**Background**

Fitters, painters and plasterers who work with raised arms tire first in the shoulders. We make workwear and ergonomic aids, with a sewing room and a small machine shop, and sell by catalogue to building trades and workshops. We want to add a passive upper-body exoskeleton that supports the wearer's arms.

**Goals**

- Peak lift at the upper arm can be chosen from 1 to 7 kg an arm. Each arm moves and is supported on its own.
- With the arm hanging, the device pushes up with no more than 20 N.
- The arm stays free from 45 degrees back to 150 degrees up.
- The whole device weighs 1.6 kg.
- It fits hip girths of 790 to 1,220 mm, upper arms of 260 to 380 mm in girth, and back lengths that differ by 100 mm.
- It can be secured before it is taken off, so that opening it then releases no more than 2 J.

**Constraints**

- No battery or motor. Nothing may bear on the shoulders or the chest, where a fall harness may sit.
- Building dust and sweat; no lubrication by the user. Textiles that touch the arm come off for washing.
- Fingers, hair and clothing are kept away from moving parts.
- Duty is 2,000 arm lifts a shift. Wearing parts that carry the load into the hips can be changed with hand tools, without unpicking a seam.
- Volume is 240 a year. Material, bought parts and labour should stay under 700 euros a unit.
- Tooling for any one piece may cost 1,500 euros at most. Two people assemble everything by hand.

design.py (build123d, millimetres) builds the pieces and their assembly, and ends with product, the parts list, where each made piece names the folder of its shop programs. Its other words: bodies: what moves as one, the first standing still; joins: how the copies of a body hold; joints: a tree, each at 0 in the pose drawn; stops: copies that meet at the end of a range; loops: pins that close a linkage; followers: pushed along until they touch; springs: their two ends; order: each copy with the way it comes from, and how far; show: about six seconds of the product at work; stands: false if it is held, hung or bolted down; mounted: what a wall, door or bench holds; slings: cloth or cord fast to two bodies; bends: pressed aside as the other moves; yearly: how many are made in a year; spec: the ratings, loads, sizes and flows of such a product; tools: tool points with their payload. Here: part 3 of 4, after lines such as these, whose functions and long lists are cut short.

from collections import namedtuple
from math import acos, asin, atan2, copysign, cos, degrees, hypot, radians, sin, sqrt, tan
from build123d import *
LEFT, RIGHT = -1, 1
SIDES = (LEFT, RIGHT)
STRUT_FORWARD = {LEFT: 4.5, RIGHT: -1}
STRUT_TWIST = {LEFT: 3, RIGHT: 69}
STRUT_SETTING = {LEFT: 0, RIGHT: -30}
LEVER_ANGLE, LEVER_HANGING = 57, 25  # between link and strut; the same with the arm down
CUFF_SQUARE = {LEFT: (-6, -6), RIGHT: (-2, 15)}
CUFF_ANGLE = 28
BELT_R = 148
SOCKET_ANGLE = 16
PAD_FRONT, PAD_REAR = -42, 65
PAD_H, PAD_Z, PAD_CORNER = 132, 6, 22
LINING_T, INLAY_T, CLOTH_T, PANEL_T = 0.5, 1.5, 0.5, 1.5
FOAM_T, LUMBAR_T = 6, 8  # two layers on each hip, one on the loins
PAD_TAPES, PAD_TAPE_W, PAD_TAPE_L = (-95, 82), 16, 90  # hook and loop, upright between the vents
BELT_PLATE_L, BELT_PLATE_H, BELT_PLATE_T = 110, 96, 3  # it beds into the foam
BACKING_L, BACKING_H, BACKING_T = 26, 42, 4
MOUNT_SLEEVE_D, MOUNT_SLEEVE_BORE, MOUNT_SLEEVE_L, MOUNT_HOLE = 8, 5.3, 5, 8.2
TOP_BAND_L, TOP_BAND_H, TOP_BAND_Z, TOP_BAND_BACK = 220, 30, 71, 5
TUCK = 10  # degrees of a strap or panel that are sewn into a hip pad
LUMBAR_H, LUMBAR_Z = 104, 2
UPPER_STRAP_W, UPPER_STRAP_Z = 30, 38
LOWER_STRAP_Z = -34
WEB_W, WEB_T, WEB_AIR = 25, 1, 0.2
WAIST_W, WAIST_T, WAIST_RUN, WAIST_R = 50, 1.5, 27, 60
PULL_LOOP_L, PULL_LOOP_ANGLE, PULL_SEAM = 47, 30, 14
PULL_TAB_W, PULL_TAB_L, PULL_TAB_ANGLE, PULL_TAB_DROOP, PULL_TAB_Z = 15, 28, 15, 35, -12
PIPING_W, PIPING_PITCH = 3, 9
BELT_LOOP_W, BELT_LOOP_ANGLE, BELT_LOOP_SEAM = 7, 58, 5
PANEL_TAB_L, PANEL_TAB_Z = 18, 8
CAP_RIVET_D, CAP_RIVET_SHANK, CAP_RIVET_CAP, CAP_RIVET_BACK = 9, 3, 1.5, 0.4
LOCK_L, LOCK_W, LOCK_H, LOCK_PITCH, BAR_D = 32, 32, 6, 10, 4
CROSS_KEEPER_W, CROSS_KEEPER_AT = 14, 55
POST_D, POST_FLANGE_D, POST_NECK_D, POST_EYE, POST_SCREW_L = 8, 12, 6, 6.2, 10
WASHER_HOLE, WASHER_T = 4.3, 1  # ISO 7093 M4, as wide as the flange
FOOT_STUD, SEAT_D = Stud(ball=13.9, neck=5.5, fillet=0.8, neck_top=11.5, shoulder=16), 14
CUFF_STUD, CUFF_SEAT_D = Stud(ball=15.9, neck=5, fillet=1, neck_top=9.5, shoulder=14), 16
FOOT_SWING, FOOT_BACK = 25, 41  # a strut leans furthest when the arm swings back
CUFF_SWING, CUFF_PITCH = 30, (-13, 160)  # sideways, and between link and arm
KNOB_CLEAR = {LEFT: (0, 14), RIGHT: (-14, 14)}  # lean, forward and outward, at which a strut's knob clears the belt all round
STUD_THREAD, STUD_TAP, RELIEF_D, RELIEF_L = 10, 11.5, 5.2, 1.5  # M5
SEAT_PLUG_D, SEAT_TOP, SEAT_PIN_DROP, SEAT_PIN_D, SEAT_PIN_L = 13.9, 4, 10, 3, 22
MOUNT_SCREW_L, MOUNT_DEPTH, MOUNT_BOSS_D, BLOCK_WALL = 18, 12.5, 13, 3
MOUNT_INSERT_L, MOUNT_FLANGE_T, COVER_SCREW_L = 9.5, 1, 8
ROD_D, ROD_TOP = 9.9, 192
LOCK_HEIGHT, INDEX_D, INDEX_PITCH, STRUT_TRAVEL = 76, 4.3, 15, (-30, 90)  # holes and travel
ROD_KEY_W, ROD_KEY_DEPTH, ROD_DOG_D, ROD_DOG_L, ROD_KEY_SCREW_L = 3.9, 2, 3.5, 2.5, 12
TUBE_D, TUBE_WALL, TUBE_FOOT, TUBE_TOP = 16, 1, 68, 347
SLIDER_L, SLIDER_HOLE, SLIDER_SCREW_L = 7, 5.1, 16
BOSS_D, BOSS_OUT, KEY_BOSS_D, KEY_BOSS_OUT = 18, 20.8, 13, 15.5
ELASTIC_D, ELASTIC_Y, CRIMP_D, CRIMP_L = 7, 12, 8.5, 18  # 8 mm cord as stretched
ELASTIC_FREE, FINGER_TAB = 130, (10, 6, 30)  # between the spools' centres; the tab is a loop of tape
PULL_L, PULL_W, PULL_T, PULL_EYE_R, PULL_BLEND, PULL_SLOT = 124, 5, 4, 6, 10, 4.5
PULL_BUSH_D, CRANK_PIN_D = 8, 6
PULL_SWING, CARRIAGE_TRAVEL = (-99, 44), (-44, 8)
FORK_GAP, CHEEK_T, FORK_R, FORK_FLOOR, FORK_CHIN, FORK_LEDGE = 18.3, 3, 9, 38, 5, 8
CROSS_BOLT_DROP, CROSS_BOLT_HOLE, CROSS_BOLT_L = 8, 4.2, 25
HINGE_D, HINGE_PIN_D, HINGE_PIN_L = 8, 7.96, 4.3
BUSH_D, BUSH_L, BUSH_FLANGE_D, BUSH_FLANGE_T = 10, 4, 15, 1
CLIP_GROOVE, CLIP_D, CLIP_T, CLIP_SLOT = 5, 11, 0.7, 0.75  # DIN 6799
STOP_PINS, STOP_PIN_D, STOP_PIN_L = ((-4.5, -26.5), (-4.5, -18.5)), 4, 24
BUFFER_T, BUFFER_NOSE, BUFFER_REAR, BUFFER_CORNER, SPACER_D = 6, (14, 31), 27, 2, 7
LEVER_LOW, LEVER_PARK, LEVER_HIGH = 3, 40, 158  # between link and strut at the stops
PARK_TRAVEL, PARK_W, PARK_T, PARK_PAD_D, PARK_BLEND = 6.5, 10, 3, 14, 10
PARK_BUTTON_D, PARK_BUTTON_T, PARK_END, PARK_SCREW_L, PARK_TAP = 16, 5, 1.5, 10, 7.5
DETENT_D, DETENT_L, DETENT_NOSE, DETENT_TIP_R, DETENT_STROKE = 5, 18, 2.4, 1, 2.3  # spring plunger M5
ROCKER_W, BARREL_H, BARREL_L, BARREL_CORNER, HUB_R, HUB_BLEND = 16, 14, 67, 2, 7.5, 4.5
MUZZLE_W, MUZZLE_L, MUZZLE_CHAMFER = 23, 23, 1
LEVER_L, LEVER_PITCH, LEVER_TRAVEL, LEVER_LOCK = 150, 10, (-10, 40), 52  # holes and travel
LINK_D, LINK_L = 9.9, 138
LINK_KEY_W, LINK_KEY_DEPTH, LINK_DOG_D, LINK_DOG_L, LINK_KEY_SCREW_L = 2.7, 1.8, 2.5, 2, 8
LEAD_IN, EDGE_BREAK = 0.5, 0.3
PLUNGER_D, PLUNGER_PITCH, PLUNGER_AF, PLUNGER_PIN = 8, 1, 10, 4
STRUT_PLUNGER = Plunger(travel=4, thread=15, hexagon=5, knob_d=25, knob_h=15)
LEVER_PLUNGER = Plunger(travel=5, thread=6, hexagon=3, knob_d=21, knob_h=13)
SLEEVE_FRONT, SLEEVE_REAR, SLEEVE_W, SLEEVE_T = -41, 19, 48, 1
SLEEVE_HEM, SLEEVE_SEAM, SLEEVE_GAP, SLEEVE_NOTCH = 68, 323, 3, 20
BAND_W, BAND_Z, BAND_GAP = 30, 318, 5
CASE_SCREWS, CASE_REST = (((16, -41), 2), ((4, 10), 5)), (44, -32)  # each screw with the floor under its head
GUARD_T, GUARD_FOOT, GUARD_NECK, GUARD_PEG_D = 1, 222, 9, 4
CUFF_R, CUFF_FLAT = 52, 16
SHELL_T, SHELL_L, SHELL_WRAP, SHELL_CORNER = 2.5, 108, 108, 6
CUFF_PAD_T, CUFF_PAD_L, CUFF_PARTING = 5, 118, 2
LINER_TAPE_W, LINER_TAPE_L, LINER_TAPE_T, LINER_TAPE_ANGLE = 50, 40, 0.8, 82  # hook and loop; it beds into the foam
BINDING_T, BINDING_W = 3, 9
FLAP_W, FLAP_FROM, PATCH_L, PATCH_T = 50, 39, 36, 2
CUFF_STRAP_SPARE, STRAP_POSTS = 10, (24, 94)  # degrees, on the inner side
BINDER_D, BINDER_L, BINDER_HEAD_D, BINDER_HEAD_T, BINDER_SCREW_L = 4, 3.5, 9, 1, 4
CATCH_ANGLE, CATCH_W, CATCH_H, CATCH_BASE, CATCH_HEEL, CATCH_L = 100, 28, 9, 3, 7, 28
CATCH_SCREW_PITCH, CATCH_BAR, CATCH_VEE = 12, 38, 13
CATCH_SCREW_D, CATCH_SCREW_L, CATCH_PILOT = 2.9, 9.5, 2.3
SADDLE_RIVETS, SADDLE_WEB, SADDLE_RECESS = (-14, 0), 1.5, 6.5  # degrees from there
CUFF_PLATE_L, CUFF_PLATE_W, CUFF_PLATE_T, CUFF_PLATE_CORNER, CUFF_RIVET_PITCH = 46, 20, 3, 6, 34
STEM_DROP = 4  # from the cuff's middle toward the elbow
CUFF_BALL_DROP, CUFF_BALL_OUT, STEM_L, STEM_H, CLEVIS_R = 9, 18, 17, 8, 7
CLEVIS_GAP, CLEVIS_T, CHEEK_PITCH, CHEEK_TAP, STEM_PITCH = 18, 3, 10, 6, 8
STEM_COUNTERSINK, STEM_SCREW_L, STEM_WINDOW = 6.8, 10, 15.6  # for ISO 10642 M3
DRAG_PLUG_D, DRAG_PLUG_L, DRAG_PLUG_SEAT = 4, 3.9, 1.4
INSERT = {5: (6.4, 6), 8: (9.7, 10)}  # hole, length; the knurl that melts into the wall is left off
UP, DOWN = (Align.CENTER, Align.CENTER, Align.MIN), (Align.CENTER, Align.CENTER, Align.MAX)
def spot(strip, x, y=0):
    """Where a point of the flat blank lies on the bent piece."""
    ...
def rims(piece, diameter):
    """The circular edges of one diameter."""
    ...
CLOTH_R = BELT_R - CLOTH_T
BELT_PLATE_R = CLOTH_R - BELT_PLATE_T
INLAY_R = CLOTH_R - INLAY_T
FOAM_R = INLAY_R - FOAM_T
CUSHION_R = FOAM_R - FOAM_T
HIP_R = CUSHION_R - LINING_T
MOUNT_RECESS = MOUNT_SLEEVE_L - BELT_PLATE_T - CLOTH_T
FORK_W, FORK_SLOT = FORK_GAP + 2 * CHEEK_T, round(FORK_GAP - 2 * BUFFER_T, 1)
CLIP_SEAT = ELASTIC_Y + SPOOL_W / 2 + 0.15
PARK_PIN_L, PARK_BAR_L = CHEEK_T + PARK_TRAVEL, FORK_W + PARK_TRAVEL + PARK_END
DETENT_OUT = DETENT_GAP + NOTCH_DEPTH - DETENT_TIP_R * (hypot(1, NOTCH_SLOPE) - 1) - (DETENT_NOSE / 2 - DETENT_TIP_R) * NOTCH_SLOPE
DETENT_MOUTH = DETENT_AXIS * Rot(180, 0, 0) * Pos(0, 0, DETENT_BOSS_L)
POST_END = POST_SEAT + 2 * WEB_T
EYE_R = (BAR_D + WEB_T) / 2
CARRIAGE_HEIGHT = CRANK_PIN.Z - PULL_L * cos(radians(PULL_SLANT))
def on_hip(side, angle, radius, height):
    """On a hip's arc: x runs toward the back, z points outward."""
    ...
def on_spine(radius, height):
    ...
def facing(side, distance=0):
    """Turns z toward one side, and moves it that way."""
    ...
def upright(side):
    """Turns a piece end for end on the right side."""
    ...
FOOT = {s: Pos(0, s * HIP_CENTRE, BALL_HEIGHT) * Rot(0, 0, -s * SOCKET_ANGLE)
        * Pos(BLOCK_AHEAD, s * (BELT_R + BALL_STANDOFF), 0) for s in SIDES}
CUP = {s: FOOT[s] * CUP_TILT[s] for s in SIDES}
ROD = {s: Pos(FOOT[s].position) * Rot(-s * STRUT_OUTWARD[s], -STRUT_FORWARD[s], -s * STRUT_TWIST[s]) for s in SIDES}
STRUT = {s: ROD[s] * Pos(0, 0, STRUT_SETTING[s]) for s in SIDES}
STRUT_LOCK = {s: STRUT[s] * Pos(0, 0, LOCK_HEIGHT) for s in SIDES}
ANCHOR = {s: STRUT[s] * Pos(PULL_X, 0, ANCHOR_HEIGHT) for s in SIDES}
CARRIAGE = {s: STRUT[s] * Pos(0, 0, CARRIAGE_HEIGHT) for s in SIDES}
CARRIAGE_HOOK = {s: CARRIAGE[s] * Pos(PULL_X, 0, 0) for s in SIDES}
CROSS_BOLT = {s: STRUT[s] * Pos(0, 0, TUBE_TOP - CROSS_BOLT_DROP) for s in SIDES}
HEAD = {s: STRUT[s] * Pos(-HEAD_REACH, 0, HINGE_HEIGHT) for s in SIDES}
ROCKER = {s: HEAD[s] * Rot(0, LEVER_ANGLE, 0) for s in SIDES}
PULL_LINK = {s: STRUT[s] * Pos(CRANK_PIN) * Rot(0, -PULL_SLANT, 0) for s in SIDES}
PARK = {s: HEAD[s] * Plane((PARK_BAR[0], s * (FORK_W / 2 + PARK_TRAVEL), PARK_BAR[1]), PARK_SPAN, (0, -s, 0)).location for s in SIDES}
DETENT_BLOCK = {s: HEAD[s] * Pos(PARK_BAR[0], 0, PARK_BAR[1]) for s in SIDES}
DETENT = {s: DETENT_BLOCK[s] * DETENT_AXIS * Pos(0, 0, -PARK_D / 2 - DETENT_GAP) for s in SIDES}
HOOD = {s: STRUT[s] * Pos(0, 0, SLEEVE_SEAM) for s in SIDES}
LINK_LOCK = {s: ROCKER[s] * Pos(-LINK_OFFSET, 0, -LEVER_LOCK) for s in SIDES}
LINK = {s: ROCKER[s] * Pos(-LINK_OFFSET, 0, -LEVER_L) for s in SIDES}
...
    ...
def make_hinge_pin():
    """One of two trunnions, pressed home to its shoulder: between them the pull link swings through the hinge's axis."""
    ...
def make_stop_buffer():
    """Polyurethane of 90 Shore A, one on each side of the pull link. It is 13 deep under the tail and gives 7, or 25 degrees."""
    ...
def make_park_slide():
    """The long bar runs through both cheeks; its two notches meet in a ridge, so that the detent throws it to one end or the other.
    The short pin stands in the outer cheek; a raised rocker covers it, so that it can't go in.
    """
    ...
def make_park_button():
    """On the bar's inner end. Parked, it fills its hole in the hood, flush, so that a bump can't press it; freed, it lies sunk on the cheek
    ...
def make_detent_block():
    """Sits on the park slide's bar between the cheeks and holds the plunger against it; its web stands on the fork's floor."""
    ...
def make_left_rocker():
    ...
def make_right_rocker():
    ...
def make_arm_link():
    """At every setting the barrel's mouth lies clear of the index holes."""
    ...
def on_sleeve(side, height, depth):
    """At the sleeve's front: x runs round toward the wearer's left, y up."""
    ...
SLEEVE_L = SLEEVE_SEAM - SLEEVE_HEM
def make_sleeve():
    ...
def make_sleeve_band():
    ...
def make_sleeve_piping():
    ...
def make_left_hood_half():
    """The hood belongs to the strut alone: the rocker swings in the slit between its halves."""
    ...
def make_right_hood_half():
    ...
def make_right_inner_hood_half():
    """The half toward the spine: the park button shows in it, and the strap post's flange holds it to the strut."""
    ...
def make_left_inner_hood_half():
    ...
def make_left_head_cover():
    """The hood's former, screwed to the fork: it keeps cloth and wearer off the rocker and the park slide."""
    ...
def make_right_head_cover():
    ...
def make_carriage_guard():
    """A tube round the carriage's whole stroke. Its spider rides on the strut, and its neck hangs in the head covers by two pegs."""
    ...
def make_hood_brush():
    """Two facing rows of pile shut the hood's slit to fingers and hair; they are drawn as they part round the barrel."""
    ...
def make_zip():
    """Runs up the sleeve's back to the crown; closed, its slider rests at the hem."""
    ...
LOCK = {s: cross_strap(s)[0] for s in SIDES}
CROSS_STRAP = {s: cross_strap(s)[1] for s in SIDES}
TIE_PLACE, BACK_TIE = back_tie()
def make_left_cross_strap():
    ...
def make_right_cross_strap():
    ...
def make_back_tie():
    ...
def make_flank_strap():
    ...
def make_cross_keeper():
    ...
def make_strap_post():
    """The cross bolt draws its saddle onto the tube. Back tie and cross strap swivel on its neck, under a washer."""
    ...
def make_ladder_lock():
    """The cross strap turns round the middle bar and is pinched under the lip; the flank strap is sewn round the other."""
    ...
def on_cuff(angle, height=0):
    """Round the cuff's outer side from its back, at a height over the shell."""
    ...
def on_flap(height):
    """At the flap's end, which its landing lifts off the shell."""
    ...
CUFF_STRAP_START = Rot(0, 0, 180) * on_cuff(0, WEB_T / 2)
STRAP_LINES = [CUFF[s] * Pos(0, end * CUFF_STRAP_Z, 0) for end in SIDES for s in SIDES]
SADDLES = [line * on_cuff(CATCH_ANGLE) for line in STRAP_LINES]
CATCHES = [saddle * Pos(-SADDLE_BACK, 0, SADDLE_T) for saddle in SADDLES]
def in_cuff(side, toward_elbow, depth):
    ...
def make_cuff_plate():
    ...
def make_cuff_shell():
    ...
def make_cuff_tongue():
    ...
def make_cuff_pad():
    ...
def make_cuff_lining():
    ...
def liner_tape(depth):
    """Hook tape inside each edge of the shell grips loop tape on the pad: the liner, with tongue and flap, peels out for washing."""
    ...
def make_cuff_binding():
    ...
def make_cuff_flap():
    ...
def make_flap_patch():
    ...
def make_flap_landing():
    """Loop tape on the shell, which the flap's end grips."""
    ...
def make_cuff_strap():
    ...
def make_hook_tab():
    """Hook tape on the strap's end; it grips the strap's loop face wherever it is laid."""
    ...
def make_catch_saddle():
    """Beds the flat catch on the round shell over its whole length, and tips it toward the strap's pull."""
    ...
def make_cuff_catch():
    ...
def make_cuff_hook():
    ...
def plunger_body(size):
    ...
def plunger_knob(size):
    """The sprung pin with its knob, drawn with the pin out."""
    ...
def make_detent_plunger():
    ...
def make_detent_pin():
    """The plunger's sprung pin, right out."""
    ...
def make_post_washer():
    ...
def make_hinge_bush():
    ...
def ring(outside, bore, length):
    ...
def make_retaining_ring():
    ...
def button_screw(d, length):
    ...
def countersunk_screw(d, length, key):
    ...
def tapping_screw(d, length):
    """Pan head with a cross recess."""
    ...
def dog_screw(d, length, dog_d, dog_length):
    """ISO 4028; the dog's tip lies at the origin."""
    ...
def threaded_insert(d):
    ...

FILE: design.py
def make_mount_insert():
    """The screw draws its flange onto the sleeve, and that onto the backing plate: no plastic or cloth lies in the preload's path."""
    with BuildPart() as insert:
        Cylinder(INSERT[5][0] / 2, MOUNT_INSERT_L, align=DOWN)
        Cylinder(MOUNT_SLEEVE_D / 2, MOUNT_FLANGE_T, align=DOWN)
        Hole(5 / 2)
    return insert.part


def make_binding_post():
    with BuildPart() as post:
        Cylinder(BINDER_HEAD_D / 2, BINDER_HEAD_T, align=DOWN)
        chamfer(post.edges().sort_by(Axis.Z)[0], LEAD_IN)
        Cylinder(BINDER_D / 2, BINDER_L, align=UP)
        Hole(3 / 2)
    return post.part


def make_binding_screw():
    with BuildPart() as screw:
        Cylinder(BINDER_HEAD_D / 2, BINDER_HEAD_T, align=UP)
        chamfer(screw.edges().sort_by(Axis.Z)[-1], LEAD_IN)
        Cylinder(3 / 2, BINDER_SCREW_L, align=DOWN)
        with Locations((0, 0, BINDER_HEAD_T)):
            Box(BINDER_HEAD_D, 0.8, 1.2 * BINDER_HEAD_T, mode=Mode.SUBTRACT)
    return screw.part


def spring_pin(d, length):
    """ISO 8752, as fitted; the slot faces -y."""
    with BuildPart() as pin:
        Cylinder(d / 2, length)
        chamfer(rims(pin, d), 0.1 * d)
        Hole(0.3 * d)
        with Locations((0, -d / 2)):
            Box(0.12 * d, d, length, mode=Mode.SUBTRACT)
    return pin.part


def dowel(d, length):
    with BuildPart() as pin:
        Cylinder(d / 2, length, align=UP)
        chamfer(rims(pin, d), d / 10)
    return pin.part


def rivet(d, grip, head_d, head_h, back_h):
    """As set: its grip runs down from z = 0."""
    with BuildPart() as piece:
        with BuildSketch(Plane.XZ):
            with BuildLine():
                Polyline((head_d / 2, 0), (d / 2, 0), (d / 2, -grip), (head_d / 2, -grip))
                TangentArc((0, head_h), (head_d / 2, 0), tangent=(1, 0))
                TangentArc((0, -grip - back_h), (head_d / 2, -grip), tangent=(1, 0))
                Line((0, head_h), (0, -grip - back_h))
            make_face()
        revolve(axis=Axis.Z)
    return piece.part


def solid_rivet(d, grip):
    return rivet(d, grip, 1.75 * d, 0.6 * d, 0.6 * d)


def cap_rivet(grip):
    return rivet(CAP_RIVET_SHANK, grip, CAP_RIVET_D, CAP_RIVET_CAP, CAP_RIVET_BACK)


def copies(piece, places):
    return [place * piece for place in places]


def pair(piece, place):
    """A copy on the left and one on the right."""
    return copies(piece, map(place, SIDES))


# ---- The product's description. Odd copies are on the left, even ones on the right; "{}" stands for Left or Right.

COPIES = {**dict.fromkeys(("Mount screw", "Mount insert", "Mount sleeve", "Band piping", "Belt loop", "Elastic loop", "Pull link bush", "Hinge bush",
                           "Key insert", "Hinge pin", "Stop pin", "Stop buffer", "Ball cup", "Stem screw", "Plate rivet", "Cuff strap", "Hook tab",
                           "Catch saddle", "Cuff catch", "Cuff hook", "Shell tape", "Liner tape", "Belt tape", "Foam tape"), 4),
          **dict.fromkeys(("Catch rivet", "Catch screw", "Binding post", "Binding screw"), 8)}
HAND = {LEFT: "left", RIGHT: "right"}


def one(side, piece, nth=0):
    if "{}" in piece:
        return piece.format(HAND[side].title()) + "-1"
    return f"{piece}-{2 * nth + SIDES.index(side) + 1}"


def some(side, piece, *nths):
    return [one(side, piece, nth) for nth in nths]


def every(side, *pieces):
    return [one(side, piece, nth) for piece in pieces for nth in range(COPIES.get(piece, 2) // 2)]


def point(place, x=0, y=0, z=0):
    return list((place * Pos(x, y, z)).position)


def way(place, x=0, y=0, z=0):
    return list((place * Pos(x, y, z)).position - place.position)


def made(material, finish, *names, **words):
    return {name: {"folder": name.lower().replace(" ", "_"), "material": material, "finish": finish, **words} for name in names}


def bought(name, material, finish, grams, **words):
    return {"bought": name, "material": material, "finish": finish, "grams": grams, **words}


def thread(male, d, pitch, start, end):
    return {"male": male, "d": d, "pitch": pitch, "from": [0, 0, start], "to": [0, 0, end]}


def plunger_unit(use, size, grams):
    name = f"index plunger M8x1, pin 4, travel {size.travel}, thread {size.thread} long, knob {size.knob_d}"
    return {f"{use} plunger": bought(name, "zinc steel", "zinc steel", grams, threads=[thread(True, PLUNGER_D, PLUNGER_PITCH, 0, -size.thread)]),
            f"{use} knob": bought(name, "steel pin with a PA6 knob", "dark grey plastic", grams + 2)}


def bodies(s):
    return {f"{HAND[s]} {name}": members for name, members in {
        "rod": every(s, "Lower rod", "Ball stud", "Rod slider", "Slider screw"),
        "strut": [*every(s, "Strut tube", "Rod guide", "{} anchor collar", "Key insert", "Plunger insert", "Rod key screw", "Strut plunger",
                         "Hook pin", "Head fork", "Cross bolt", "Strap post", "Post washer", "Post screw", "Stop pin", "Stop buffer", "Buffer spacer",
                         "Hinge bush", "Detent block", "Detent plunger", "Elastic loop", "Carriage guard", "Left head cover", "Right head cover",
                         "Sleeve", "{} hood half", "{} inner hood half", "Hood brush", "Zip", "Sleeve band", "Sleeve piping"),
                  *some(s, "Spool", 0, 1), *some(s, "Retaining ring", 0, 1), *some(s, "Cover screw", 0, 1, 2, 3)],
        "strut knob": every(s, "Strut knob"),
        "carriage": [one(s, "Carriage"), one(s, "Hook pin", 1), *some(s, "Spool", 2, 3), *some(s, "Retaining ring", 2, 3)],
        "rocker": every(s, "{} rocker", "Hinge pin", "Crank pin", "Link key screw", "Lever plunger"),
        "pull link": every(s, "Pull link", "Pull link bush"),
        "park slide": every(s, "Park slide", "Park button", "Button screw"),
        "detent pin": every(s, "Detent pin"),
        "lever knob": every(s, "Lever knob"),
        "link": every(s, "Arm link", "Cuff stud"),
        "cuff": [*every(s, "Cuff socket", "Socket cheek", "Ball cup", "Drag plug", "Cuff plate", "Stem screw", "Plate rivet", "Cuff shell", "Cuff tongue",
                        "Cuff pad", "Cuff lining", "Cuff binding", "Flap landing", "Cuff flap", "Flap patch", "Cuff strap", "Hook tab", "Binding post",
                        "Binding screw", "Catch saddle", "Catch rivet", "Cuff catch", "Catch screw", "Cuff hook", "Shell tape", "Liner tape"),
                 *some(s, "Cover screw", 4, 5)],
    }.items()}


def joins(s):
    def each(how, *pairs):
        return [[one(s, a), one(s, b), how] for a, b in pairs]

    return [
        *each("sew", ("Top band", "Hip cover"), ("Hip cover", "Hip panel"), ("Hip cover", "Waist strap"),
              ("Hip cover", "Flank strap"), ("Flank strap", "Ladder lock"), ("Hip cover", "Pull loop"), ("Hip cover", "Pull tab"),
              ("Sleeve", "Zip"), ("Sleeve", "Sleeve band"),
              *[(piece, half) for piece in ("Sleeve", "Hood brush", "Zip") for half in ("{} hood half", "{} inner hood half")],
              ("Sleeve", "Sleeve piping"), ("Hip cover", "Panel tab"), ("Cuff pad", "Cuff lining"),
              ("Cuff pad", "Cuff binding"), ("Cuff pad", "Cuff tongue"), ("Cuff tongue", "Cuff flap"), ("Cuff flap", "Flap patch")),
        *[[one(s, "Hip cover"), piece, "sew"] for piece in ("Lumbar panel-1", "Upper lumbar strap-1", "Lower lumbar strap-1")],
        *each("sew", ("Waist strap", "Strap keeper"), ("{} cross strap", "Cross keeper")),  # to the strap's free end only
        [one(s, "{} lumbar brace"), "Lower lumbar strap-1", "sew"],
        *[[piping, one(s, "Top band"), "sew"] for piping in every(s, "Band piping")],
        *[[one(s, "Belt loop", n), f"{level} lumbar strap-1", "sew"] for n, level in enumerate(("Upper", "Lower"))],
        *each("glue", ("Hip cushion", "Hip lining"), ("Hip pad", "Hip cushion")),  # laminated, and peeled off the belt as one
        *each("sew", ("Cuff shell", "Flap landing")),
        *[[one(s, piece), copy, "sew"] for piece, tape in (("Cuff shell", "Shell tape"), ("Cuff pad", "Liner tape"),
                                                             ("Hip cover", "Belt tape")) for copy in every(s, tape)],
        *[[one(s, "Hip pad"), copy, "glue"] for copy in every(s, "Foam tape")],
        *[[foam, belt, "glue"] for foam, belt in zip(every(s, "Foam tape"), every(s, "Belt tape"))],  # no glue: hook and loop, which peels apart
        *[[one(s, "Cuff strap", n), one(s, "Hook tab", n), "sew"] for n in (0, 1)],
        *each("tie", ("{} cross strap", "Ladder lock")),  # wound round the locking bar, and pinched under the lip
        [one(s, "Waist strap"), "Buckle socket-1" if s == LEFT else "Buckle plug-1", "tie"],  # likewise
        *[[pressed, one(s, "{} rocker"), "press"] for pressed in every(s, "Hinge pin", "Crank pin")],  # with retaining compound
        *[[pressed, one(s, "Head fork"), "press"] for pressed in every(s, "Hinge bush", "Stop pin")],
        *[[pressed, one(s, "Pull link"), "press"] for pressed in every(s, "Pull link bush")],
        *each("press", ("Key insert", "{} anchor collar"), ("Plunger insert", "{} anchor collar")),  # knurled and melted in
        *[[insert, one(s, "{} foot socket"), "press"] for insert in every(s, "Mount insert")],  # likewise
        [one(s, "Key insert", 1), one(s, "Detent block"), "press"],  # likewise
        *each("press", ("Seat pin", "Socket cover")),  # it springs open in its hole
        *each("glue", ("Head fork", "Strut tube")),  # retaining compound
        *each("glue", ("Ball stud", "Lower rod"), ("Cuff stud", "Arm link")),  # threadlocker
    ]


def leaning(side, forward, outward):
    """A strut's lean as the two angles of its ball joint."""
    tilt, lean = (-outward, forward) if side == LEFT else (-forward, outward)
    return {f"{HAND[side]} foot.tilt": tilt, f"{HAND[side]} foot.lean": lean}

def joints(s):
    def joint(name, kind, on, moves, place, axis, span, **words):
        return {"name": f"{HAND[s]} {name}", "type": kind, "on": on if on == "belt" else f"{HAND[s]} {on}",
                "moves": f"{HAND[s]} {moves}", "at": point(place), "axis": way(place, *axis), "range": span, **words}

    def swivel(tilt, lean):
        return {"tilt": tilt, "lean": lean, "turn": [-180, 180]}

    along, across, outward = (0, 0, 1), (0, 1, 0), (0, s, 0)
    sway, back, (tilt, lean) = [-FOOT_SWING, FOOT_SWING], FOOT_BACK + STRUT_FORWARD[s], CUFF_SQUARE[s]
    foot = swivel(sway, [-back, FOOT_SWING]) if s == LEFT else swivel([-FOOT_SWING, back], sway)
    cuff = swivel([tilt - CUFF_SWING, tilt + CUFF_SWING], [lean + angle - CUFF_ANGLE for angle in CUFF_PITCH])
    return [
        # The wearer's arm and the back straps hold the strut. The range is the socket's own: inward, the strut presses
        # the cross strap aside from 8 degrees and the belt's soft edge from 12, and meets the belt at about 20
        joint("foot", "ball", "belt", "rod", ROD[s], along, foot, holds_by="hand", after=leaning(s, *KNOB_CLEAR[s])),
        joint("strut length", "slide", "rod", "strut", STRUT_LOCK[s], along, [z - STRUT_SETTING[s] for z in STRUT_TRAVEL],
              after={f"{HAND[s]} strut lock": STRUT_PLUNGER.travel}, holds_by=[one(s, "Strut knob"), one(s, "Lower rod")]),
        joint("strut lock", "slide", "strut", "strut knob", STRUT_LOCK[s], outward, [0, STRUT_PLUNGER.travel]),
        # At work the wearer's arm holds the lever down against the elastics; without him, the park slide does
        joint("lift", "hinge", "strut", "rocker", HEAD[s], across, [LEVER_LOW - LEVER_ANGLE, LEVER_HIGH - LEVER_ANGLE], holds_by="hand"),
        joint("park", "slide", "strut", "park slide", PARK[s], along, [0, PARK_TRAVEL],
              after={f"{HAND[s]} lift": LEVER_HANGING - LEVER_ANGLE}, holds_by=[one(s, "Detent pin"), one(s, "Park slide")]),
        joint("detent", "slide", "strut", "detent pin", DETENT[s], (0, 0, -1), [DETENT_OUT - DETENT_STROKE, DETENT_OUT]),
        joint("pull link", "hinge", "rocker", "pull link", PULL_LINK[s], across, list(PULL_SWING)),
        joint("carriage", "slide", "strut", "carriage", CARRIAGE[s], along, list(CARRIAGE_TRAVEL)),
        joint("lever length", "slide", "rocker", "link", LINK_LOCK[s], (0, 0, -1), list(LEVER_TRAVEL),
              after={f"{HAND[s]} lever lock": LEVER_PLUNGER.travel}, holds_by=[one(s, "Lever knob"), one(s, "Arm link")]),
        joint("lever lock", "slide", "rocker", "lever knob", LINK_LOCK[s], outward, [0, LEVER_PLUNGER.travel]),
        joint("cuff", "ball", "link", "cuff", LINK[s], along, cuff, holds_by=[one(s, "Drag plug"), one(s, "Cuff stud")]),
    ]


def both(joint, value):
    return {f"{HAND[s]} {joint}": value for s in SIDES}


def posture(lever, cuff, forward, outward, twist):
    """Both arms at work; twist gives each strut's turn from straight ahead."""
    angles = both("lift", lever - LEVER_ANGLE) | both("cuff.lean", cuff)
    for s in SIDES:
        angles |= leaning(s, forward, outward) | {f"{HAND[s]} foot.turn": s * (STRUT_TWIST[s] - twist[s])}
    return angles


def put(what, direction=None, travel=40):
    step = {"put": [what] if isinstance(what, str) else what}
    return {**step, "from": direction, "travel": travel} if direction else step


def laid(how, *names):
    return [{"put": [name], "in_place": how} for name in names]


def hip_groups(s):
    out, inward = way(FOOT[s], y=s), way(FOOT[s], y=-s)
    socket = [put(one(s, "{} foot socket")), put(every(s, "Mount insert"), inward), put(every(s, "Mount sleeve"), inward)]
    foam = [put(one(s, "Hip pad")), put(every(s, "Foam tape"), out), put(one(s, "Hip cushion"), inward), put(one(s, "Hip lining"), inward)]
    hip = [put(one(s, "Belt plate")), put(one(s, "Hip cover"), out), put(every(s, "Belt tape"), inward), put(one(s, "Hip panel"), out), put(one(s, "Top band"), inward),
           put(f"@{HAND[s]} socket", out), put(one(s, "Backing plate"), inward), put(every(s, "Mount screw"), inward),
           put(f"@{HAND[s]} foam", inward),
           put(every(s, "Band piping", "Panel tab"), out)]
    return [{"group": f"{HAND[s]} {name}", "steps": steps} for name, steps in (("socket", socket), ("foam", foam), ("hip", hip))]


def side_groups(s):
    """What is built aside for one side: small units first, then the strut with its lever, and the cuff."""
    def group(name, *steps):
        return {"group": f"{HAND[s]} {name}", "steps": list(steps)}

    def unit(name, direction, travel):
        return put(f"@{HAND[s]} {name}", direction, travel)

    def spools(first):
        """A hook pin gets a spool and a retaining ring at each end."""
        return [put(one(s, "Spool", first), left), put(one(s, "Spool", first + 1), right), put(some(s, "Retaining ring", first, first + 1), ahead)]

    def radial(name, turn, angles, side=1):
        """Fasteners through the cuff's shell, from outside or (-1) inside."""
        return [put(some(s, name, 2 * k, 2 * k + 1), way(CUFF[s] * Rot(0, 0, turn) * on_cuff(angle), z=side)) for k, angle in enumerate(angles)]

    def unguarded(*steps):
        """Done with the carriage guard slid down the tube."""
        return [{**step, "aside": {one(s, "Carriage guard"): way(STRUT[s], z=GUARD_FOOT - CARRIAGE_HEIGHT)}} for step in steps]

    up, down, ahead = way(STRUT[s], z=1), way(STRUT[s], z=-1), way(STRUT[s], x=-1)
    out, inward, left, right = (way(STRUT[s], y=y) for y in (s, -s, LEFT, RIGHT))
    to_cuff, off_shell, off_catch = way(LINK[s], z=-1), way(CUFF[s], z=1), way(CUFF[s] * on_cuff(CATCH_ANGLE), z=1)
    rod, cup, below = Plane(ROD[s]).z_dir, Plane(CUP[s]).z_dir, way(CUP[s], z=-1)
    squared = {"at": point(ROD[s]), "axis": list(rod.cross(cup).normalized()), "angle": rod.get_angle(cup)}
    return [
        group("foot ball", put(one(s, "Socket cover")), {**put(one(s, "Ball stud"), below), "turn": squared}, put(one(s, "Ball seat"), below)),
        group("flank", put(one(s, "Ladder lock")), *laid("threaded", one(s, "Flank strap"))),
        group("rod", put(one(s, "Lower rod")), put(one(s, "Rod slider"), up), put(one(s, "Slider screw"), up), put(one(s, "Rod guide"), down, 100)),
        group("collar", put(one(s, "{} anchor collar")), put(every(s, "Hook pin", "Plunger insert"), out), put(one(s, "Key insert"), inward), *spools(0)),
        group("pull link", put(one(s, "Pull link")), put(every(s, "Pull link bush"), left)),
        group("lever", put(one(s, "{} rocker")), unit("pull link", way(STRUT[s], x=1), 40), put(one(s, "Crank pin"), left),
              put(one(s, "Arm link"), to_cuff, 80), put(one(s, "Link key screw"), inward),
              put(every(s, "Lever plunger", "Lever knob"), out), put(one(s, "Cuff stud"), to_cuff, 20)),
        group("detent", put(one(s, "Detent block")), put(one(s, "Key insert", 1), way(DETENT[s], z=-1))),
        group("head", put(one(s, "Head fork")),
              *[{"put": [one(s, "Hinge bush", n)], "path": [way(STRUT[s], y=-end * 2 * BUSH_L), way(STRUT[s], x=-40)]} for n, end in enumerate(SIDES)],
              put(every(s, "Stop buffer"), ahead, 50), put(one(s, "Buffer spacer"), ahead), put(every(s, "Stop pin"), left),
              unit("detent", way(STRUT[s], x=1), 40), put(one(s, "Park slide"), out), put(one(s, "Park button"), inward),
              put(one(s, "Button screw"), inward), put(every(s, "Detent plunger", "Detent pin"), way(DETENT[s], z=-1)),
              unit("lever", up, 140), put(one(s, "Hinge pin"), left), put(one(s, "Hinge pin", 1), right)),
        group("strut", put(one(s, "Strut tube")), unit("rod", down, 180), unit("collar", down, 120), put(one(s, "Rod key screw"), inward),
              put(every(s, "Strut plunger", "Strut knob"), out), unit("foot ball", down, 20), put(one(s, "Carriage guard"), up, 140),
              put(one(s, "Carriage"), up, 100), unit("head", up, 80), *unguarded(put(one(s, "Hook pin", 1), left), *spools(2)),
              *laid("wound", *every(s, "Elastic loop")), put(one(s, "Left head cover"), left), put(some(s, "Cover screw", 0, 1), left),
              put(one(s, "Right head cover"), right), put(some(s, "Cover screw", 2, 3), right), *laid("wound", one(s, "Sleeve")),
              put(one(s, "{} inner hood half"), inward), put(one(s, "Strap post"), inward), put(one(s, "Cross bolt"), out),
              put(one(s, "{} hood half"), out), *laid("wound", one(s, "Hood brush")),
              put(one(s, "Zip"), way(STRUT[s], x=1, z=1)), *laid("wound", one(s, "Sleeve band")), put(one(s, "Sleeve piping"), ahead)),
        group("cheek", put(one(s, "Socket cheek")), put(one(s, "Ball cup"), way(CUFF_BALL[s], y=1))),
        # The plate and the saddles are riveted on while both sides of their rivets are free
        group("cuff", put(one(s, "Cuff shell")), *laid("wound", *every(s, "Shell tape")),
              put(one(s, "Cuff plate"), off_shell), put(every(s, "Plate rivet"), off_shell),
              put(every(s, "Catch saddle"), off_catch), *radial("Catch rivet", 0, [CATCH_ANGLE + angle for angle in SADDLE_RIVETS]),
              *[put([one(s, "Cuff catch", n), one(s, "Cuff hook", n)], off_catch) for n in (0, 1)], put(every(s, "Catch screw"), off_catch),
              *radial("Binding post", 180, STRAP_POSTS, -1), *laid("threaded", *every(s, "Cuff strap", "Hook tab")),
              *radial("Binding screw", 180, STRAP_POSTS), put(one(s, "Flap landing"), way(CUFF[s] * on_cuff(FLAP_FROM), z=1)),
              put(one(s, "Cuff socket"), off_shell), put(every(s, "Stem screw"), way(CUFF[s], z=-1)), put(one(s, "Drag plug"), off_shell),
              {"put": [one(s, "Ball cup", 1)], "path": [way(CUFF_BALL[s], y=-2 * CLEVIS_T), way(CUFF_BALL[s], z=30)]},
              *laid("wound", *every(s, "Liner tape", "Cuff pad", "Cuff lining", "Cuff tongue", "Cuff binding", "Cuff flap", "Flap patch"))),
    ]


def fitting_steps(s):
    """The strut's ball joint is pinned into the belt's socket, and the cuff's socket is closed round the link's ball."""
    open_side = way(CUFF_BALL[s], y=-1)
    return [put(f"@{HAND[s]} strut", way(CUP[s], z=1), 25), put(one(s, "Seat pin"), way(CUP[s], x=1), 25),
            put(f"@{HAND[s]} cuff", way(CUFF_BALL[s], y=1), 30), put(f"@{HAND[s]} cheek", open_side, 20), put(some(s, "Cover screw", 4, 5), open_side, 20)]


if __name__ == "__main__":
    liner_shift = (CUFF_PAD_L - SHELL_L) / 2 - 1
    pad_webs = [(s, SOCKET_ANGLE + degrees(x / (FOAM_R + FOAM_T / 2))) for x in PAD_TAPES for s in SIDES]
    cover_screw, key_insert = button_screw(3, COVER_SCREW_L), threaded_insert(5)
    hook_ends = [hooks[s] * facing(end) for hooks in (ANCHOR, CARRIAGE_HOOK) for end in SIDES for s in SIDES]
    strap_roots = [line * Rot(0, 0, 180) * on_cuff(angle) for angle in STRAP_POSTS for line in STRAP_LINES]
    shell_edges = [CUFF[s] * Rot(0, 0, turn) * on_cuff(LINER_TAPE_ANGLE, -SHELL_T - LINER_TAPE_T / 2) for turn in (0, 180) for s in SIDES]
    assembly = Compound(children=[
        *pair(make_belt_plate(), lambda s: on_hip(s, SOCKET_ANGLE, BELT_PLATE_R + BELT_PLATE_T / 2, PAD_Z)),  # Belt plate
        *pair(make_backing_plate(), lambda s: on_hip(s, SOCKET_ANGLE, BELT_PLATE_R - BACKING_T / 2, PAD_Z)),  # Backing plate
        *pair(make_hip_lining(), lambda s: on_hip(s, SOCKET_ANGLE, HIP_R + LINING_T / 2, PAD_Z)),  # Hip lining
        *pair(make_hip_cushion(), lambda s: on_hip(s, SOCKET_ANGLE, CUSHION_R + FOAM_T / 2, PAD_Z)),  # Hip cushion
        *pair(make_hip_pad(), lambda s: on_hip(s, SOCKET_ANGLE, FOAM_R + FOAM_T / 2, PAD_Z)),  # Hip pad
        *pair(make_hip_cover(), lambda s: on_hip(s, SOCKET_ANGLE, CLOTH_R + CLOTH_T / 2, PAD_Z)),  # Hip cover
        *copies(pad_tape(0), [on_hip(s, angle, CLOTH_R - LINER_TAPE_T / 2, PAD_Z) for s, angle in pad_webs]),  # Belt tape
        *copies(pad_tape(1), [on_hip(s, angle, CLOTH_R - 1.5 * LINER_TAPE_T, PAD_Z) for s, angle in pad_webs]),  # Foam tape
        *pair(make_hip_panel(), lambda s: on_hip(s, SOCKET_ANGLE, BELT_R + PANEL_T / 2, PAD_Z) * upright(s)),  # Hip panel
        *pair(make_top_band(), lambda s: on_hip(s, SOCKET_ANGLE, INLAY_R + INLAY_T / 2, TOP_BAND_Z)),  # Top band
        *copies(make_band_piping(), [on_hip(s, SOCKET_ANGLE, CLOTH_R + WEB_T / 2, TOP_BAND_Z + (TOP_BAND_H - PIPING_W) / 2 - k * PIPING_PITCH) for k in (0, 1) for s in SIDES]),  # Band piping
        *pair(make_panel_tab(), lambda s: on_hip(s, PAD_FRONT + TUCK, BELT_R + WEB_T / 2, PANEL_TAB_Z)),  # Panel tab
        *copies(make_belt_loop(), [on_hip(s, BELT_LOOP_ANGLE, BRACE_R, z) for z in (UPPER_STRAP_Z, LOWER_STRAP_Z) for s in SIDES]),  # Belt loop
        on_spine(INLAY_R - LUMBAR_T / 2, LUMBAR_Z) * make_lumbar_pad(),  # Lumbar pad-1
        on_spine(INLAY_R + INLAY_T / 2, LUMBAR_Z) * make_lumbar_panel(),  # Lumbar panel-1
        on_spine(BELT_R + WEB_T / 2, UPPER_STRAP_Z) * make_upper_lumbar_strap(),  # Upper lumbar strap-1
        on_spine(BELT_R + WEB_T / 2, LOWER_STRAP_Z) * make_lower_lumbar_strap(),  # Lower lumbar strap-1
        BRACE_PLACE[LEFT] * make_left_lumbar_brace(),  # Left lumbar brace-1
        BRACE_PLACE[RIGHT] * make_right_lumbar_brace(),  # Right lumbar brace-1
        *pair(make_waist_strap(), WAIST.get),  # Waist strap
        BUCKLE * make_buckle_socket(),  # Buckle socket-1
        BUCKLE * make_buckle_plug(),  # Buckle plug-1
        *pair(make_strap_keeper(), KEEPERS.get),  # Strap keeper
        *pair(make_pull_loop(), lambda s: PULLS[s] * Pos(-PULL_SEAM / 2, s * (PAD_Z + (WAIST_W - WEB_W) / 4), 0)),  # Pull loop
        *pair(make_pull_tab(), lambda s: PULLS[s] * Pos(0, s * PULL_TAB_Z, 0) * Rot(0, 0, -s * PULL_TAB_DROOP) * Pos(-PULL_SEAM / 2, 0, 0)),  # Pull tab
        *pair(make_flank_strap(), lambda s: LOCK[s] * Pos(-LOCK_PITCH, 0, 0)),  # Flank strap
        *pair(make_ladder_lock(), lambda s: LOCK[s] * Pos(0, 0, EYE_R)),  # Ladder lock
        LOCK[LEFT] * make_left_cross_strap(),  # Left cross strap-1
        LOCK[RIGHT] * make_right_cross_strap(),  # Right cross strap-1
        TIE_PLACE * make_back_tie(),  # Back tie-1
        *pair(make_cross_keeper(), lambda s: LOCK[s] * spot(CROSS_STRAP[s], CROSS_KEEPER_AT) * Pos(0, 0, 2 * WEB_T + WEB_AIR) * Rot(0, 0, 90)),  # Cross keeper
        *copies(cap_rivet(2 * WEB_T), [brace_rivet(s, n) for n in (0, 1) for s in SIDES]),  # Cap rivet
        FOOT[LEFT] * make_left_foot_socket(),  # Left foot socket-1
        FOOT[RIGHT] * make_right_foot_socket(),  # Right foot socket-1
        *copies(make_mount_insert(), mounts(BELT_R + MOUNT_RECESS)),  # Mount insert
        *copies(ring(MOUNT_SLEEVE_D, MOUNT_SLEEVE_BORE, MOUNT_SLEEVE_L), mounts(BELT_PLATE_R + MOUNT_SLEEVE_L / 2)),  # Mount sleeve
        *copies(countersunk_screw(5, MOUNT_SCREW_L, 3), mounts(BELT_PLATE_R - BACKING_T)),  # Mount screw
        *pair(make_ball_stud(), ROD.get),  # Ball stud
        *pair(make_socket_cover(), CUP.get),  # Socket cover
        *pair(make_ball_seat(), CUP.get),  # Ball seat
        *pair(spring_pin(SEAT_PIN_D, SEAT_PIN_L), lambda s: CUP[s] * Pos(0, 0, -SEAT_PIN_DROP) * Plane.YZ.location),  # Seat pin
        *pair(make_lower_rod(), lambda s: ROD[s] * Pos(0, 0, FOOT_STUD.shoulder) * upright(s)),  # Lower rod
        *pair(make_rod_slider(), lambda s: ROD[s] * Pos(0, 0, ROD_TOP)),  # Rod slider
        *pair(button_screw(5, SLIDER_SCREW_L), lambda s: ROD[s] * Pos(0, 0, ROD_TOP + SLIDER_L)),  # Slider screw
        *pair(make_rod_guide(), lambda s: STRUT[s] * Pos(0, 0, TUBE_FOOT) * upright(s)),  # Rod guide
        *pair(make_strut_tube(), lambda s: STRUT[s] * Pos(0, 0, TUBE_FOOT) * upright(s)),  # Strut tube
        STRUT[LEFT] * Pos(0, 0, TUBE_FOOT) * make_left_anchor_collar(),  # Left anchor collar-1
        STRUT[RIGHT] * Pos(0, 0, TUBE_FOOT) * make_right_anchor_collar(),  # Right anchor collar-1
        *pair(key_insert, lambda s: STRUT_LOCK[s] * facing(-s, KEY_BOSS_OUT)),  # Key insert
        *pair(threaded_insert(PLUNGER_D), lambda s: STRUT_LOCK[s] * facing(s, BOSS_OUT)),  # Plunger insert
        *pair(dog_screw(5, ROD_KEY_SCREW_L, ROD_DOG_D, ROD_DOG_L), lambda s: STRUT_LOCK[s] * facing(-s, ROD_D / 2 - ROD_KEY_DEPTH + 0.3)),  # Rod key screw
        *pair(plunger_body(STRUT_PLUNGER), lambda s: STRUT_LOCK[s] * facing(s, BOSS_OUT)),  # Strut plunger
        *pair(plunger_knob(STRUT_PLUNGER), lambda s: STRUT_LOCK[s] * facing(s, BOSS_OUT)),  # Strut knob
        *pair(make_carriage(), CARRIAGE.get),  # Carriage
        *copies(make_hook_pin(), [hook * facing(LEFT) for hook in (*ANCHOR.values(), *CARRIAGE_HOOK.values())]),  # Hook pin
        *copies(make_spool(), [end * Pos(0, 0, ELASTIC_Y) for end in hook_ends]),  # Spool
        *copies(make_retaining_ring(), [end * Pos(0, 0, CLIP_SEAT + (CLIP_SLOT - CLIP_T) / 2) for end in hook_ends]),  # Retaining ring
        *copies(make_elastic_loop(), [ANCHOR[s] * Pos(0, end * ELASTIC_Y, 0) for end in SIDES for s in SIDES]),  # Elastic loop
        *pair(make_pull_link(), lambda s: PULL_LINK[s] * facing(LEFT, -PULL_T / 2)),  # Pull link
        *copies(ring(PULL_BUSH_D, CRANK_PIN_D + 0.04, PULL_T), [PULL_LINK[s] * Pos(0, 0, z) * facing(LEFT) for z in (0, -PULL_L) for s in SIDES]),  # Pull link bush
        *pair(dowel(CRANK_PIN_D, ROCKER_W), lambda s: PULL_LINK[s] * facing(LEFT, -ROCKER_W / 2)),  # Crank pin
        *pair(make_head_fork(), HEAD.get),  # Head fork
        *pair(button_screw(4, CROSS_BOLT_L), lambda s: CROSS_BOLT[s] * facing(s, TUBE_D / 2)),  # Cross bolt
        *pair(make_strap_post(), lambda s: CROSS_BOLT[s] * facing(-s)),  # Strap post
        *pair(make_post_washer(), lambda s: CROSS_BOLT[s] * facing(-s, POST_END)),  # Post washer
        *pair(button_screw(4, POST_SCREW_L), lambda s: CROSS_BOLT[s] * facing(-s, POST_END + WASHER_T)),  # Post screw
        *copies(dowel(STOP_PIN_D, STOP_PIN_L), [HEAD[s] * Pos(x, 0, z) * facing(LEFT, -STOP_PIN_L / 2) for x, z in STOP_PINS for s in SIDES]),  # Stop pin
        *copies(make_stop_buffer(), [HEAD[s] * Pos(0, end * (FORK_GAP - BUFFER_T) / 2, 0) * facing(LEFT, -BUFFER_T / 2) for end in SIDES for s in SIDES]),  # Stop buffer
        *pair(ring(SPACER_D, STOP_PIN_D + 0.2, BUFFER_T), lambda s: HEAD[s] * facing(LEFT) * Pos(STOP_PINS[0])),  # Buffer spacer
        *copies(make_hinge_pin(), [ROCKER[s] * facing(end, ROCKER_W / 2) for end in SIDES for s in SIDES]),  # Hinge pin
        *copies(make_hinge_bush(), [HEAD[s] * facing(-end, -FORK_GAP / 2) for end in SIDES for s in SIDES]),  # Hinge bush
        *pair(make_park_slide(), PARK.get),  # Park slide
        *pair(make_park_button(), lambda s: PARK[s] * Pos(0, 0, PARK_BAR_L - PARK_END)),  # Park button
        *pair(countersunk_screw(3, PARK_SCREW_L, 2), lambda s: PARK[s] * Pos(0, 0, PARK_BAR_L - PARK_END + PARK_BUTTON_T)),  # Button screw
        *pair(make_detent_block(), DETENT_BLOCK.get),  # Detent block
        *pair(key_insert, lambda s: DETENT_BLOCK[s] * DETENT_MOUTH),  # Key insert
        *pair(make_detent_plunger(), DETENT.get),  # Detent plunger
        *pair(make_detent_pin(), lambda s: DETENT[s] * Pos(0, 0, DETENT_OUT - DETENT_STROKE)),  # Detent pin
        ROCKER[LEFT] * make_left_rocker(),  # Left rocker-1
        ROCKER[RIGHT] * make_right_rocker(),  # Right rocker-1
        *pair(dog_screw(4, LINK_KEY_SCREW_L, LINK_DOG_D, LINK_DOG_L), lambda s: LINK_LOCK[s] * facing(-s, LINK_D / 2 - LINK_KEY_DEPTH + 0.2)),  # Link key screw
        *pair(plunger_body(LEVER_PLUNGER), lambda s: LINK_LOCK[s] * facing(s, MUZZLE_W / 2)),  # Lever plunger
        *pair(plunger_knob(LEVER_PLUNGER), lambda s: LINK_LOCK[s] * facing(s, MUZZLE_W / 2)),  # Lever knob
        *pair(make_arm_link(), lambda s: LINK[s] * Pos(0, 0, CUFF_STUD.shoulder) * upright(s)),  # Arm link
        *pair(make_sleeve(), lambda s: on_sleeve(s, SLEEVE_HEM + SLEEVE_L / 2, SLEEVE_T / 2)),  # Sleeve
        *pair(make_carriage_guard(), HOOD.get),  # Carriage guard
        *pair(make_left_head_cover(), HOOD.get),  # Left head cover
        *pair(make_right_head_cover(), HOOD.get),  # Right head cover
        *copies(cover_screw, [HEAD[s] * Pos(x, 0, z) * facing(end, FORK_W / 2 + floor) for end in SIDES for (x, z), floor in CASE_SCREWS for s in SIDES]),  # Cover screw
        HOOD[LEFT] * make_left_hood_half(),  # Left hood half-1
        HOOD[RIGHT] * make_right_hood_half(),  # Right hood half-1
        HOOD[LEFT] * make_left_inner_hood_half(),  # Left inner hood half-1
        HOOD[RIGHT] * make_right_inner_hood_half(),  # Right inner hood half-1
        *pair(make_hood_brush(), HOOD.get),  # Hood brush
        *pair(make_zip(), HOOD.get),  # Zip
        *pair(make_sleeve_band(), lambda s: on_sleeve(s, BAND_Z, -WEB_T / 2)),  # Sleeve band
        *pair(make_sleeve_piping(), lambda s: on_sleeve(s, SLEEVE_HEM, -WEB_T / 2) * Rot(0, 0, 90)),  # Sleeve piping
        *pair(make_cuff_stud(), LINK.get),  # Cuff stud
        *pair(make_cuff_socket(), CUFF_BALL.get),  # Cuff socket
        *pair(make_socket_cheek(), lambda s: CUFF_BALL[s] * facing(LEFT, CLEVIS_GAP / 2)),  # Socket cheek
        *copies(make_ball_cup(), [CUFF_BALL[s] * facing(-end, -CLEVIS_GAP / 2) for end in SIDES for s in SIDES]),  # Ball cup
        *pair(make_drag_plug(), lambda s: CUFF_BALL[s] * Pos(0, 0, STEM_H - CUFF_BALL_OUT - DRAG_PLUG_SEAT)),  # Drag plug
        *copies(cover_screw, [CUFF_BALL[s] * facing(LEFT, CLEVIS_GAP / 2 + CLEVIS_T) * Pos(place) for place in CHEEK_SCREWS for s in SIDES]),  # Cover screw
        *pair(make_cuff_plate(), CUFF_PLATE.get),  # Cuff plate
        *copies(countersunk_screw(3, STEM_SCREW_L, 2), [CUFF_PLATE[s] * Pos(STEM_DROP, end * STEM_PITCH / 2, 0) * Rot(180, 0, 0) for end in SIDES for s in SIDES]),  # Stem screw
        *copies(solid_rivet(4, CUFF_PLATE_T + SHELL_T), [CUFF_PLATE[s] * Pos(end * CUFF_RIVET_PITCH / 2, 0, CUFF_PLATE_T) for end in SIDES for s in SIDES]),  # Plate rivet
        *pair(make_cuff_shell(), lambda s: in_cuff(s, 0, SHELL_T / 2)),  # Cuff shell
        *copies(liner_tape(SHELL_T), shell_edges),  # Shell tape
        *copies(liner_tape(SHELL_T + LINER_TAPE_T), [edge * Pos(0, 0, -LINER_TAPE_T) for edge in shell_edges]),  # Liner tape
        *pair(make_cuff_tongue(), lambda s: in_cuff(s, 0, 2 * CUFF_R - SHELL_T / 2) * Rot(0, 180, 0)),  # Cuff tongue
        *pair(make_cuff_pad(), lambda s: in_cuff(s, liner_shift, SHELL_T + CUFF_PAD_T / 2)),  # Cuff pad
        *pair(make_cuff_lining(), lambda s: in_cuff(s, liner_shift, SHELL_T + CUFF_PAD_T + CLOTH_T / 2)),  # Cuff lining
        *pair(make_cuff_binding(), lambda s: in_cuff(s, (SHELL_L + BINDING_W) / 2, SHELL_T - BINDING_T / 2)),  # Cuff binding
        *pair(make_flap_landing(), lambda s: CUFF[s] * on_cuff(FLAP_FROM, CLOTH_T / 2)),  # Flap landing
        *pair(make_cuff_flap(), lambda s: CUFF[s] * on_flap(WEB_T / 2)),  # Cuff flap

        *pair(make_flap_patch(), lambda s: CUFF[s] * on_flap(WEB_T + PATCH_T / 2)),  # Flap patch
        *copies(make_cuff_strap(), [line * CUFF_STRAP_START for line in STRAP_LINES]),  # Cuff strap
        *copies(make_hook_tab(), [line * Rot(0, 0, 180) * on_cuff(180 - CUFF_STRAP_SPARE, WEB_T + PATCH_T / 2) for line in STRAP_LINES]),  # Hook tab
        *copies(make_binding_post(), [post * Pos(0, 0, -SHELL_T - WEB_AIR) for post in strap_roots]),  # Binding post
        *copies(make_binding_screw(), [post * Pos(0, 0, WEB_T) for post in strap_roots]),  # Binding screw
        *copies(make_catch_saddle(), SADDLES),  # Catch saddle
        *copies(solid_rivet(3, SADDLE_WEB + SHELL_T), [line * on_cuff(CATCH_ANGLE + angle, SADDLE_WEB) for angle in SADDLE_RIVETS for line in STRAP_LINES]),  # Catch rivet
        *copies(make_cuff_catch(), CATCHES),  # Cuff catch
        *copies(make_cuff_hook(), CATCHES),  # Cuff hook
        *copies(tapping_screw(CATCH_SCREW_D, CATCH_SCREW_L), [catch * Pos(0, end * CATCH_SCREW_PITCH / 2, CATCH_BASE) for end in SIDES for catch in CATCHES]),  # Catch screw
    ])

product = {
    "name": "Passive shoulder-support exoskeleton",
    "yearly": 240,
    "pieces": {
        **made("fabric", "black fabric", "Hip lining", "Hip cover", "Lumbar panel", "Waist strap",
               "Upper lumbar strap", "Pull loop", "Sleeve", "Left hood half", "Right hood half", "Left inner hood half", "Right inner hood half",
               "Belt loop", "Cuff tongue", "Cuff lining", "Flap landing", "Cuff flap", "Flap patch", "Cuff strap", "Hook tab"),
        **made("fabric", "#303034 fabric", "Top band", "Lower lumbar strap", "Left lumbar brace", "Right lumbar brace", "Flank strap",
               "Left cross strap", "Right cross strap", "Back tie", "Sleeve band", "Sleeve piping", "Strap keeper", "Cross keeper"),
        **made("fabric", "#46484d fabric", "Hip panel", "Panel tab", "Band piping"),
        **made("fabric", "#c0202c fabric", "Cuff binding", "Pull tab"),
        **made("foam", "black foam", "Hip pad", "Hip cushion", "Lumbar pad", "Cuff pad"),
        **made("PP", "black plastic", "Belt plate", "Cuff shell"),
        **made("acetal (POM)", "black plastic", "Ball seat", "Rod guide", "Rod slider", "Spool", "Ball cup"),
        **made("PA12", "black plastic", "Left foot socket", "Right foot socket", "Left anchor collar", "Right anchor collar", "Carriage",
               "Carriage guard", "Left head cover", "Right head cover", "Detent block", "Catch saddle"),
        **made("PA12", "#c0202c plastic", "Park button"),
        **made("TPU", "black rubber", "Stop buffer", "Drag plug"),
        **made("aluminium 5052-H32", "aluminium", "Backing plate", "Cuff plate", "Socket cheek", "Pull link"),
        **made("aluminium 6061-T6", "aluminium", "Cuff socket", "Left rocker", "Right rocker"),
        **made("aluminium 7075-T6", "aluminium", "Strut tube", "Head fork", "Hook pin", "Park slide", "Strap post", "Socket cover"),
        **made("aluminium 7075-T6", "aluminium", "Lower rod", "Arm link", threads=[thread(False, 5, 0.8, 0, STUD_TAP)]),
        **made("alloy steel 42CrMo4", "nickel", "Ball stud", threads=[thread(True, 5, 0.8, FOOT_STUD.shoulder, FOOT_STUD.shoulder + STUD_THREAD)]),
        **made("alloy steel 42CrMo4", "nickel", "Cuff stud", threads=[thread(True, 5, 0.8, CUFF_STUD.shoulder, CUFF_STUD.shoulder + STUD_THREAD)]),
        **made("stainless steel 303", "stainless steel", "Hinge pin"),
        **plunger_unit("Strut", STRUT_PLUNGER, 6),
        **plunger_unit("Lever", LEVER_PLUNGER, 3),
        "Detent plunger": bought("spring plunger M5 x 18, steel with acetal pin, slot, 5 to 18 N", "mild steel", "blackened steel", 1.72,
                                 threads=[thread(True, DETENT_D, 0.8, -DETENT_L, 0)]),
        "Detent pin": bought("spring plunger M5 x 18, steel with acetal pin, slot, 5 to 18 N", "pom", "white plastic", 0.03),
        "Seat pin": bought(f"slotted spring pin ISO 8752 {SEAT_PIN_D} x {SEAT_PIN_L}, heavy duty, 6.32 kN", "spring steel", "oiled spring steel", 0.73,
                           flexible=True),
        "Elastic loop": bought(f"elastic shock cord loop 8 mm with finger tab, {ELASTIC_FREE} mm between spools unstretched, "
                               "30 N at 3%, 85 N at 10%, 130 N at 20%, 190 N at 40% stretch", "rubber NR", "#2850a0 rubber", 18),
        "Hinge bush": bought(f"flanged plain bush {HINGE_D} x {BUSH_D} x {BUSH_L}, flange {BUSH_FLANGE_D}, plastic",
                             "filled pa6 with solid lubricant", "dark grey plastic", 0.3),
        "Pull link bush": bought(f"plain bush {CRANK_PIN_D} x {PULL_BUSH_D} x {PULL_T}, plastic", "filled pa6 with solid lubricant", "dark grey plastic", 0.13),
        "Buffer spacer": bought(f"round spacer M4 x {BUFFER_T}, outside {SPACER_D}, nylon", "PA6", "white plastic", 0.2),
        "Hood brush": bought("sew-in brush tape, two facing rows of nylon pile, 15 cm", "fabric", "black fabric", 2),
        "Buckle socket": bought("dual-adjust side-release buckle 50 mm, acetal, black", "pom", "black plastic", 14.8),
        "Buckle plug": bought("dual-adjust side-release buckle 50 mm, acetal, black", "pom", "black plastic", 10.8),
        "Ladder lock": bought("ladder lock for 25 mm webbing, acetal", "pom", "black plastic", 3.3),
        "Cuff catch": bought("magnetic V-buckle 20 mm, rivet-on", "PA6-GF30", "#9aa2ac plastic", 8),
        "Cuff hook": bought("magnetic V-buckle 20 mm, rivet-on", "PA6-GF30", "black plastic", 5),
        **dict.fromkeys(("Shell tape", "Liner tape"),
                        bought(f"sew-on hook-and-loop tape {LINER_TAPE_W} mm, low profile, {LINER_TAPE_L} long", "fabric", "black fabric", 0.6)),
        **dict.fromkeys(("Belt tape", "Foam tape"),
                        bought(f"sew-on hook-and-loop tape {PAD_TAPE_W} mm, low profile, {PAD_TAPE_L} long", "fabric", "black fabric", 0.4)),
        "Zip": bought("open-end coil zip No. 5, 38 cm", "fabric", "#45454b fabric", 6),
        "Cap rivet": bought("double cap rivet 9 mm, grip 2", "brass", "nickel", 0.5),
        "Binding post": bought(f"binding post M3, barrel {BINDER_D} x {BINDER_L}, serrated head {BINDER_HEAD_D}", "brass", "black paint", 0.6,
                               threads=[thread(False, 3, 0.5, BINDER_L, -BINDER_HEAD_T)]),
        "Binding screw": bought(f"binding screw M3 x {BINDER_SCREW_L}, slotted head {BINDER_HEAD_D}", "brass", "black paint", 0.7,
                                threads=[thread(True, 3, 0.5, 0, -BINDER_SCREW_L)]),
        "Plate rivet": {"bought": f"RIVET 4x{CUFF_PLATE_T + SHELL_T}", "material": "aluminium", "finish": "aluminium"},
        "Catch rivet": {"bought": f"RIVET 3x{SADDLE_WEB + SHELL_T:g}", "material": "aluminium", "finish": "aluminium"},
        "Catch screw": {"bought": f"TAPPING {CATCH_SCREW_D}x{CATCH_SCREW_L}", "finish": "stainless steel"},
        # Every machine screw, and the detent plunger, comes with a locking patch (DIN 267-28)
        "Rod key screw": bought("dog-point set screw ISO 4028 M5 x 12, A2", "stainless steel", "stainless steel", 1.3,
                                threads=[thread(True, 5, 0.8, ROD_KEY_SCREW_L, ROD_DOG_L)]),
        "Link key screw": bought("dog-point set screw ISO 4028 M4 x 8, A2", "stainless steel", "stainless steel", 0.4,
                                 threads=[thread(True, 4, 0.7, LINK_KEY_SCREW_L, LINK_DOG_L)]),
        "Mount screw": {"bought": f"ISO10642 M5x{MOUNT_SCREW_L}"},
        "Slider screw": {"bought": f"ISO7380 M5x{SLIDER_SCREW_L}"},
        "Cover screw": {"bought": f"ISO7380 M3x{COVER_SCREW_L}"},
        "Cross bolt": {"bought": f"ISO7380 M4x{CROSS_BOLT_L}"},
        "Stem screw": {"bought": f"ISO10642 M3x{STEM_SCREW_L}"},
        "Button screw": {"bought": f"ISO10642 M3x{PARK_SCREW_L}"},
        "Post screw": {"bought": f"ISO7380 M4x{POST_SCREW_L}", "finish": "stainless steel"},
        "Post washer": bought("large or penny washer ISO7093 M4, 12 x 1, zinc steel", "mild steel", "zinc steel", 0.77),
        "Mount sleeve": bought(f"aluminium round spacer M5 x {MOUNT_SLEEVE_L}, plain, outside {MOUNT_SLEEVE_D}", "aluminium", "aluminium", 0.38),
        "Mount insert": bought(f"headed heat-set insert M5, knurl 7.1 for a {INSERT[5][0]} hole, {MOUNT_INSERT_L} long", "brass", "brass", 1.3,
                               threads=[thread(False, 5, 0.8, 0, -MOUNT_INSERT_L)]),
        "Key insert": bought(f"heat-set insert M5, knurl 7.1 for a {INSERT[5][0]} hole, {INSERT[5][1]} long", "brass", "brass", 0.7,
                             threads=[thread(False, 5, 0.8, 0, -INSERT[5][1])]),
        "Plunger insert": bought(f"heat-set insert M8x1, knurl 10.3 for a {INSERT[8][0]} hole, {INSERT[8][1]} long", "brass", "brass", 2.1,
                                 threads=[thread(False, PLUNGER_D, PLUNGER_PITCH, 0, -INSERT[8][1])]),
        "Crank pin": bought(f"hardened dowel ISO 8734 {CRANK_PIN_D} m6 x {ROCKER_W}", "stainless steel 420", "stainless steel", 3.5),
        "Stop pin": bought(f"hardened dowel ISO 8734 {STOP_PIN_D} m6 x {STOP_PIN_L}", "stainless steel 420", "stainless steel", 2.3),
        "Retaining ring": {"bought": f"DIN6799 {CLIP_GROOVE}"},
    },
    "bodies": {"belt": ["Belt plate-1", "Belt plate-2"], **bodies(LEFT), **bodies(RIGHT)},
    "joins": [["Lumbar pad-1", "Lumbar panel-1", "glue"], *joins(LEFT), *joins(RIGHT)],
    "joints": [*joints(LEFT), *joints(RIGHT)],
    "stops": [{"joint": f"{HAND[s]} {joint}", "at": end, "between": [one(s, a), one(s, b)]} for s in SIDES for joint, ends, a, b in (
        ("lift", (LEVER_LOW - LEVER_ANGLE, LEVER_HIGH - LEVER_ANGLE), "{} rocker", "Stop buffer"),
        ("park", [0], "Park button", "Head fork"), ("park", [PARK_TRAVEL], "Park slide", "Head fork"),
        ("strut length", [z - STRUT_SETTING[s] for z in STRUT_TRAVEL], "Lower rod", "Rod key screw"),
        ("lever length", LEVER_TRAVEL, "Arm link", "Link key screw")) for end in ends],
    "followers": [{"joint": f"{HAND[s]} detent", "between": [one(s, "Detent pin"), one(s, "Park slide")], "toward": -1} for s in SIDES],
    "loops": [{"between": [f"{HAND[s]} pull link", f"{HAND[s]} carriage"], "at": point(CARRIAGE_HOOK[s]), "axis": way(CARRIAGE_HOOK[s], y=1)} for s in SIDES],
    "springs": [{"copy": one(s, "Elastic loop", n), "from": [f"{HAND[s]} strut", point(ANCHOR[s], y=end * ELASTIC_Y)],
                 "to": [f"{HAND[s]} carriage", point(CARRIAGE_HOOK[s], y=end * ELASTIC_Y)]} for s in SIDES for n, end in enumerate(SIDES)],
    "slings": [["Back tie-1", "left strut", "right strut"], *[[one(s, "{} cross strap"), "belt", f"{HAND[-s]} strut"] for s in SIDES]],
    "bends": [*[[edge, piece] for edge in ("Top band-1", "Band piping-3", "Hip cover-1") for piece in ("Left anchor collar-1", "Rod key screw-1")],
              ["Band piping-1", "Left anchor collar-1"], ["Left cross strap-1", "Zip-1"],
              *[[one(s, "Hood brush"), piece] for s in SIDES for piece in every(s, "{} rocker", "Arm link")],
              *[["Back tie-1", piece] for s in SIDES  # a lever that is turned in across the back
                for piece in every(s, "Cuff stud", "Cuff socket", "Socket cheek", "Ball cup", "Cuff shell", "Cuff binding")],
              ["Back tie-1", "Binding post-3"], ["Back tie-1", "Binding screw-3"]],
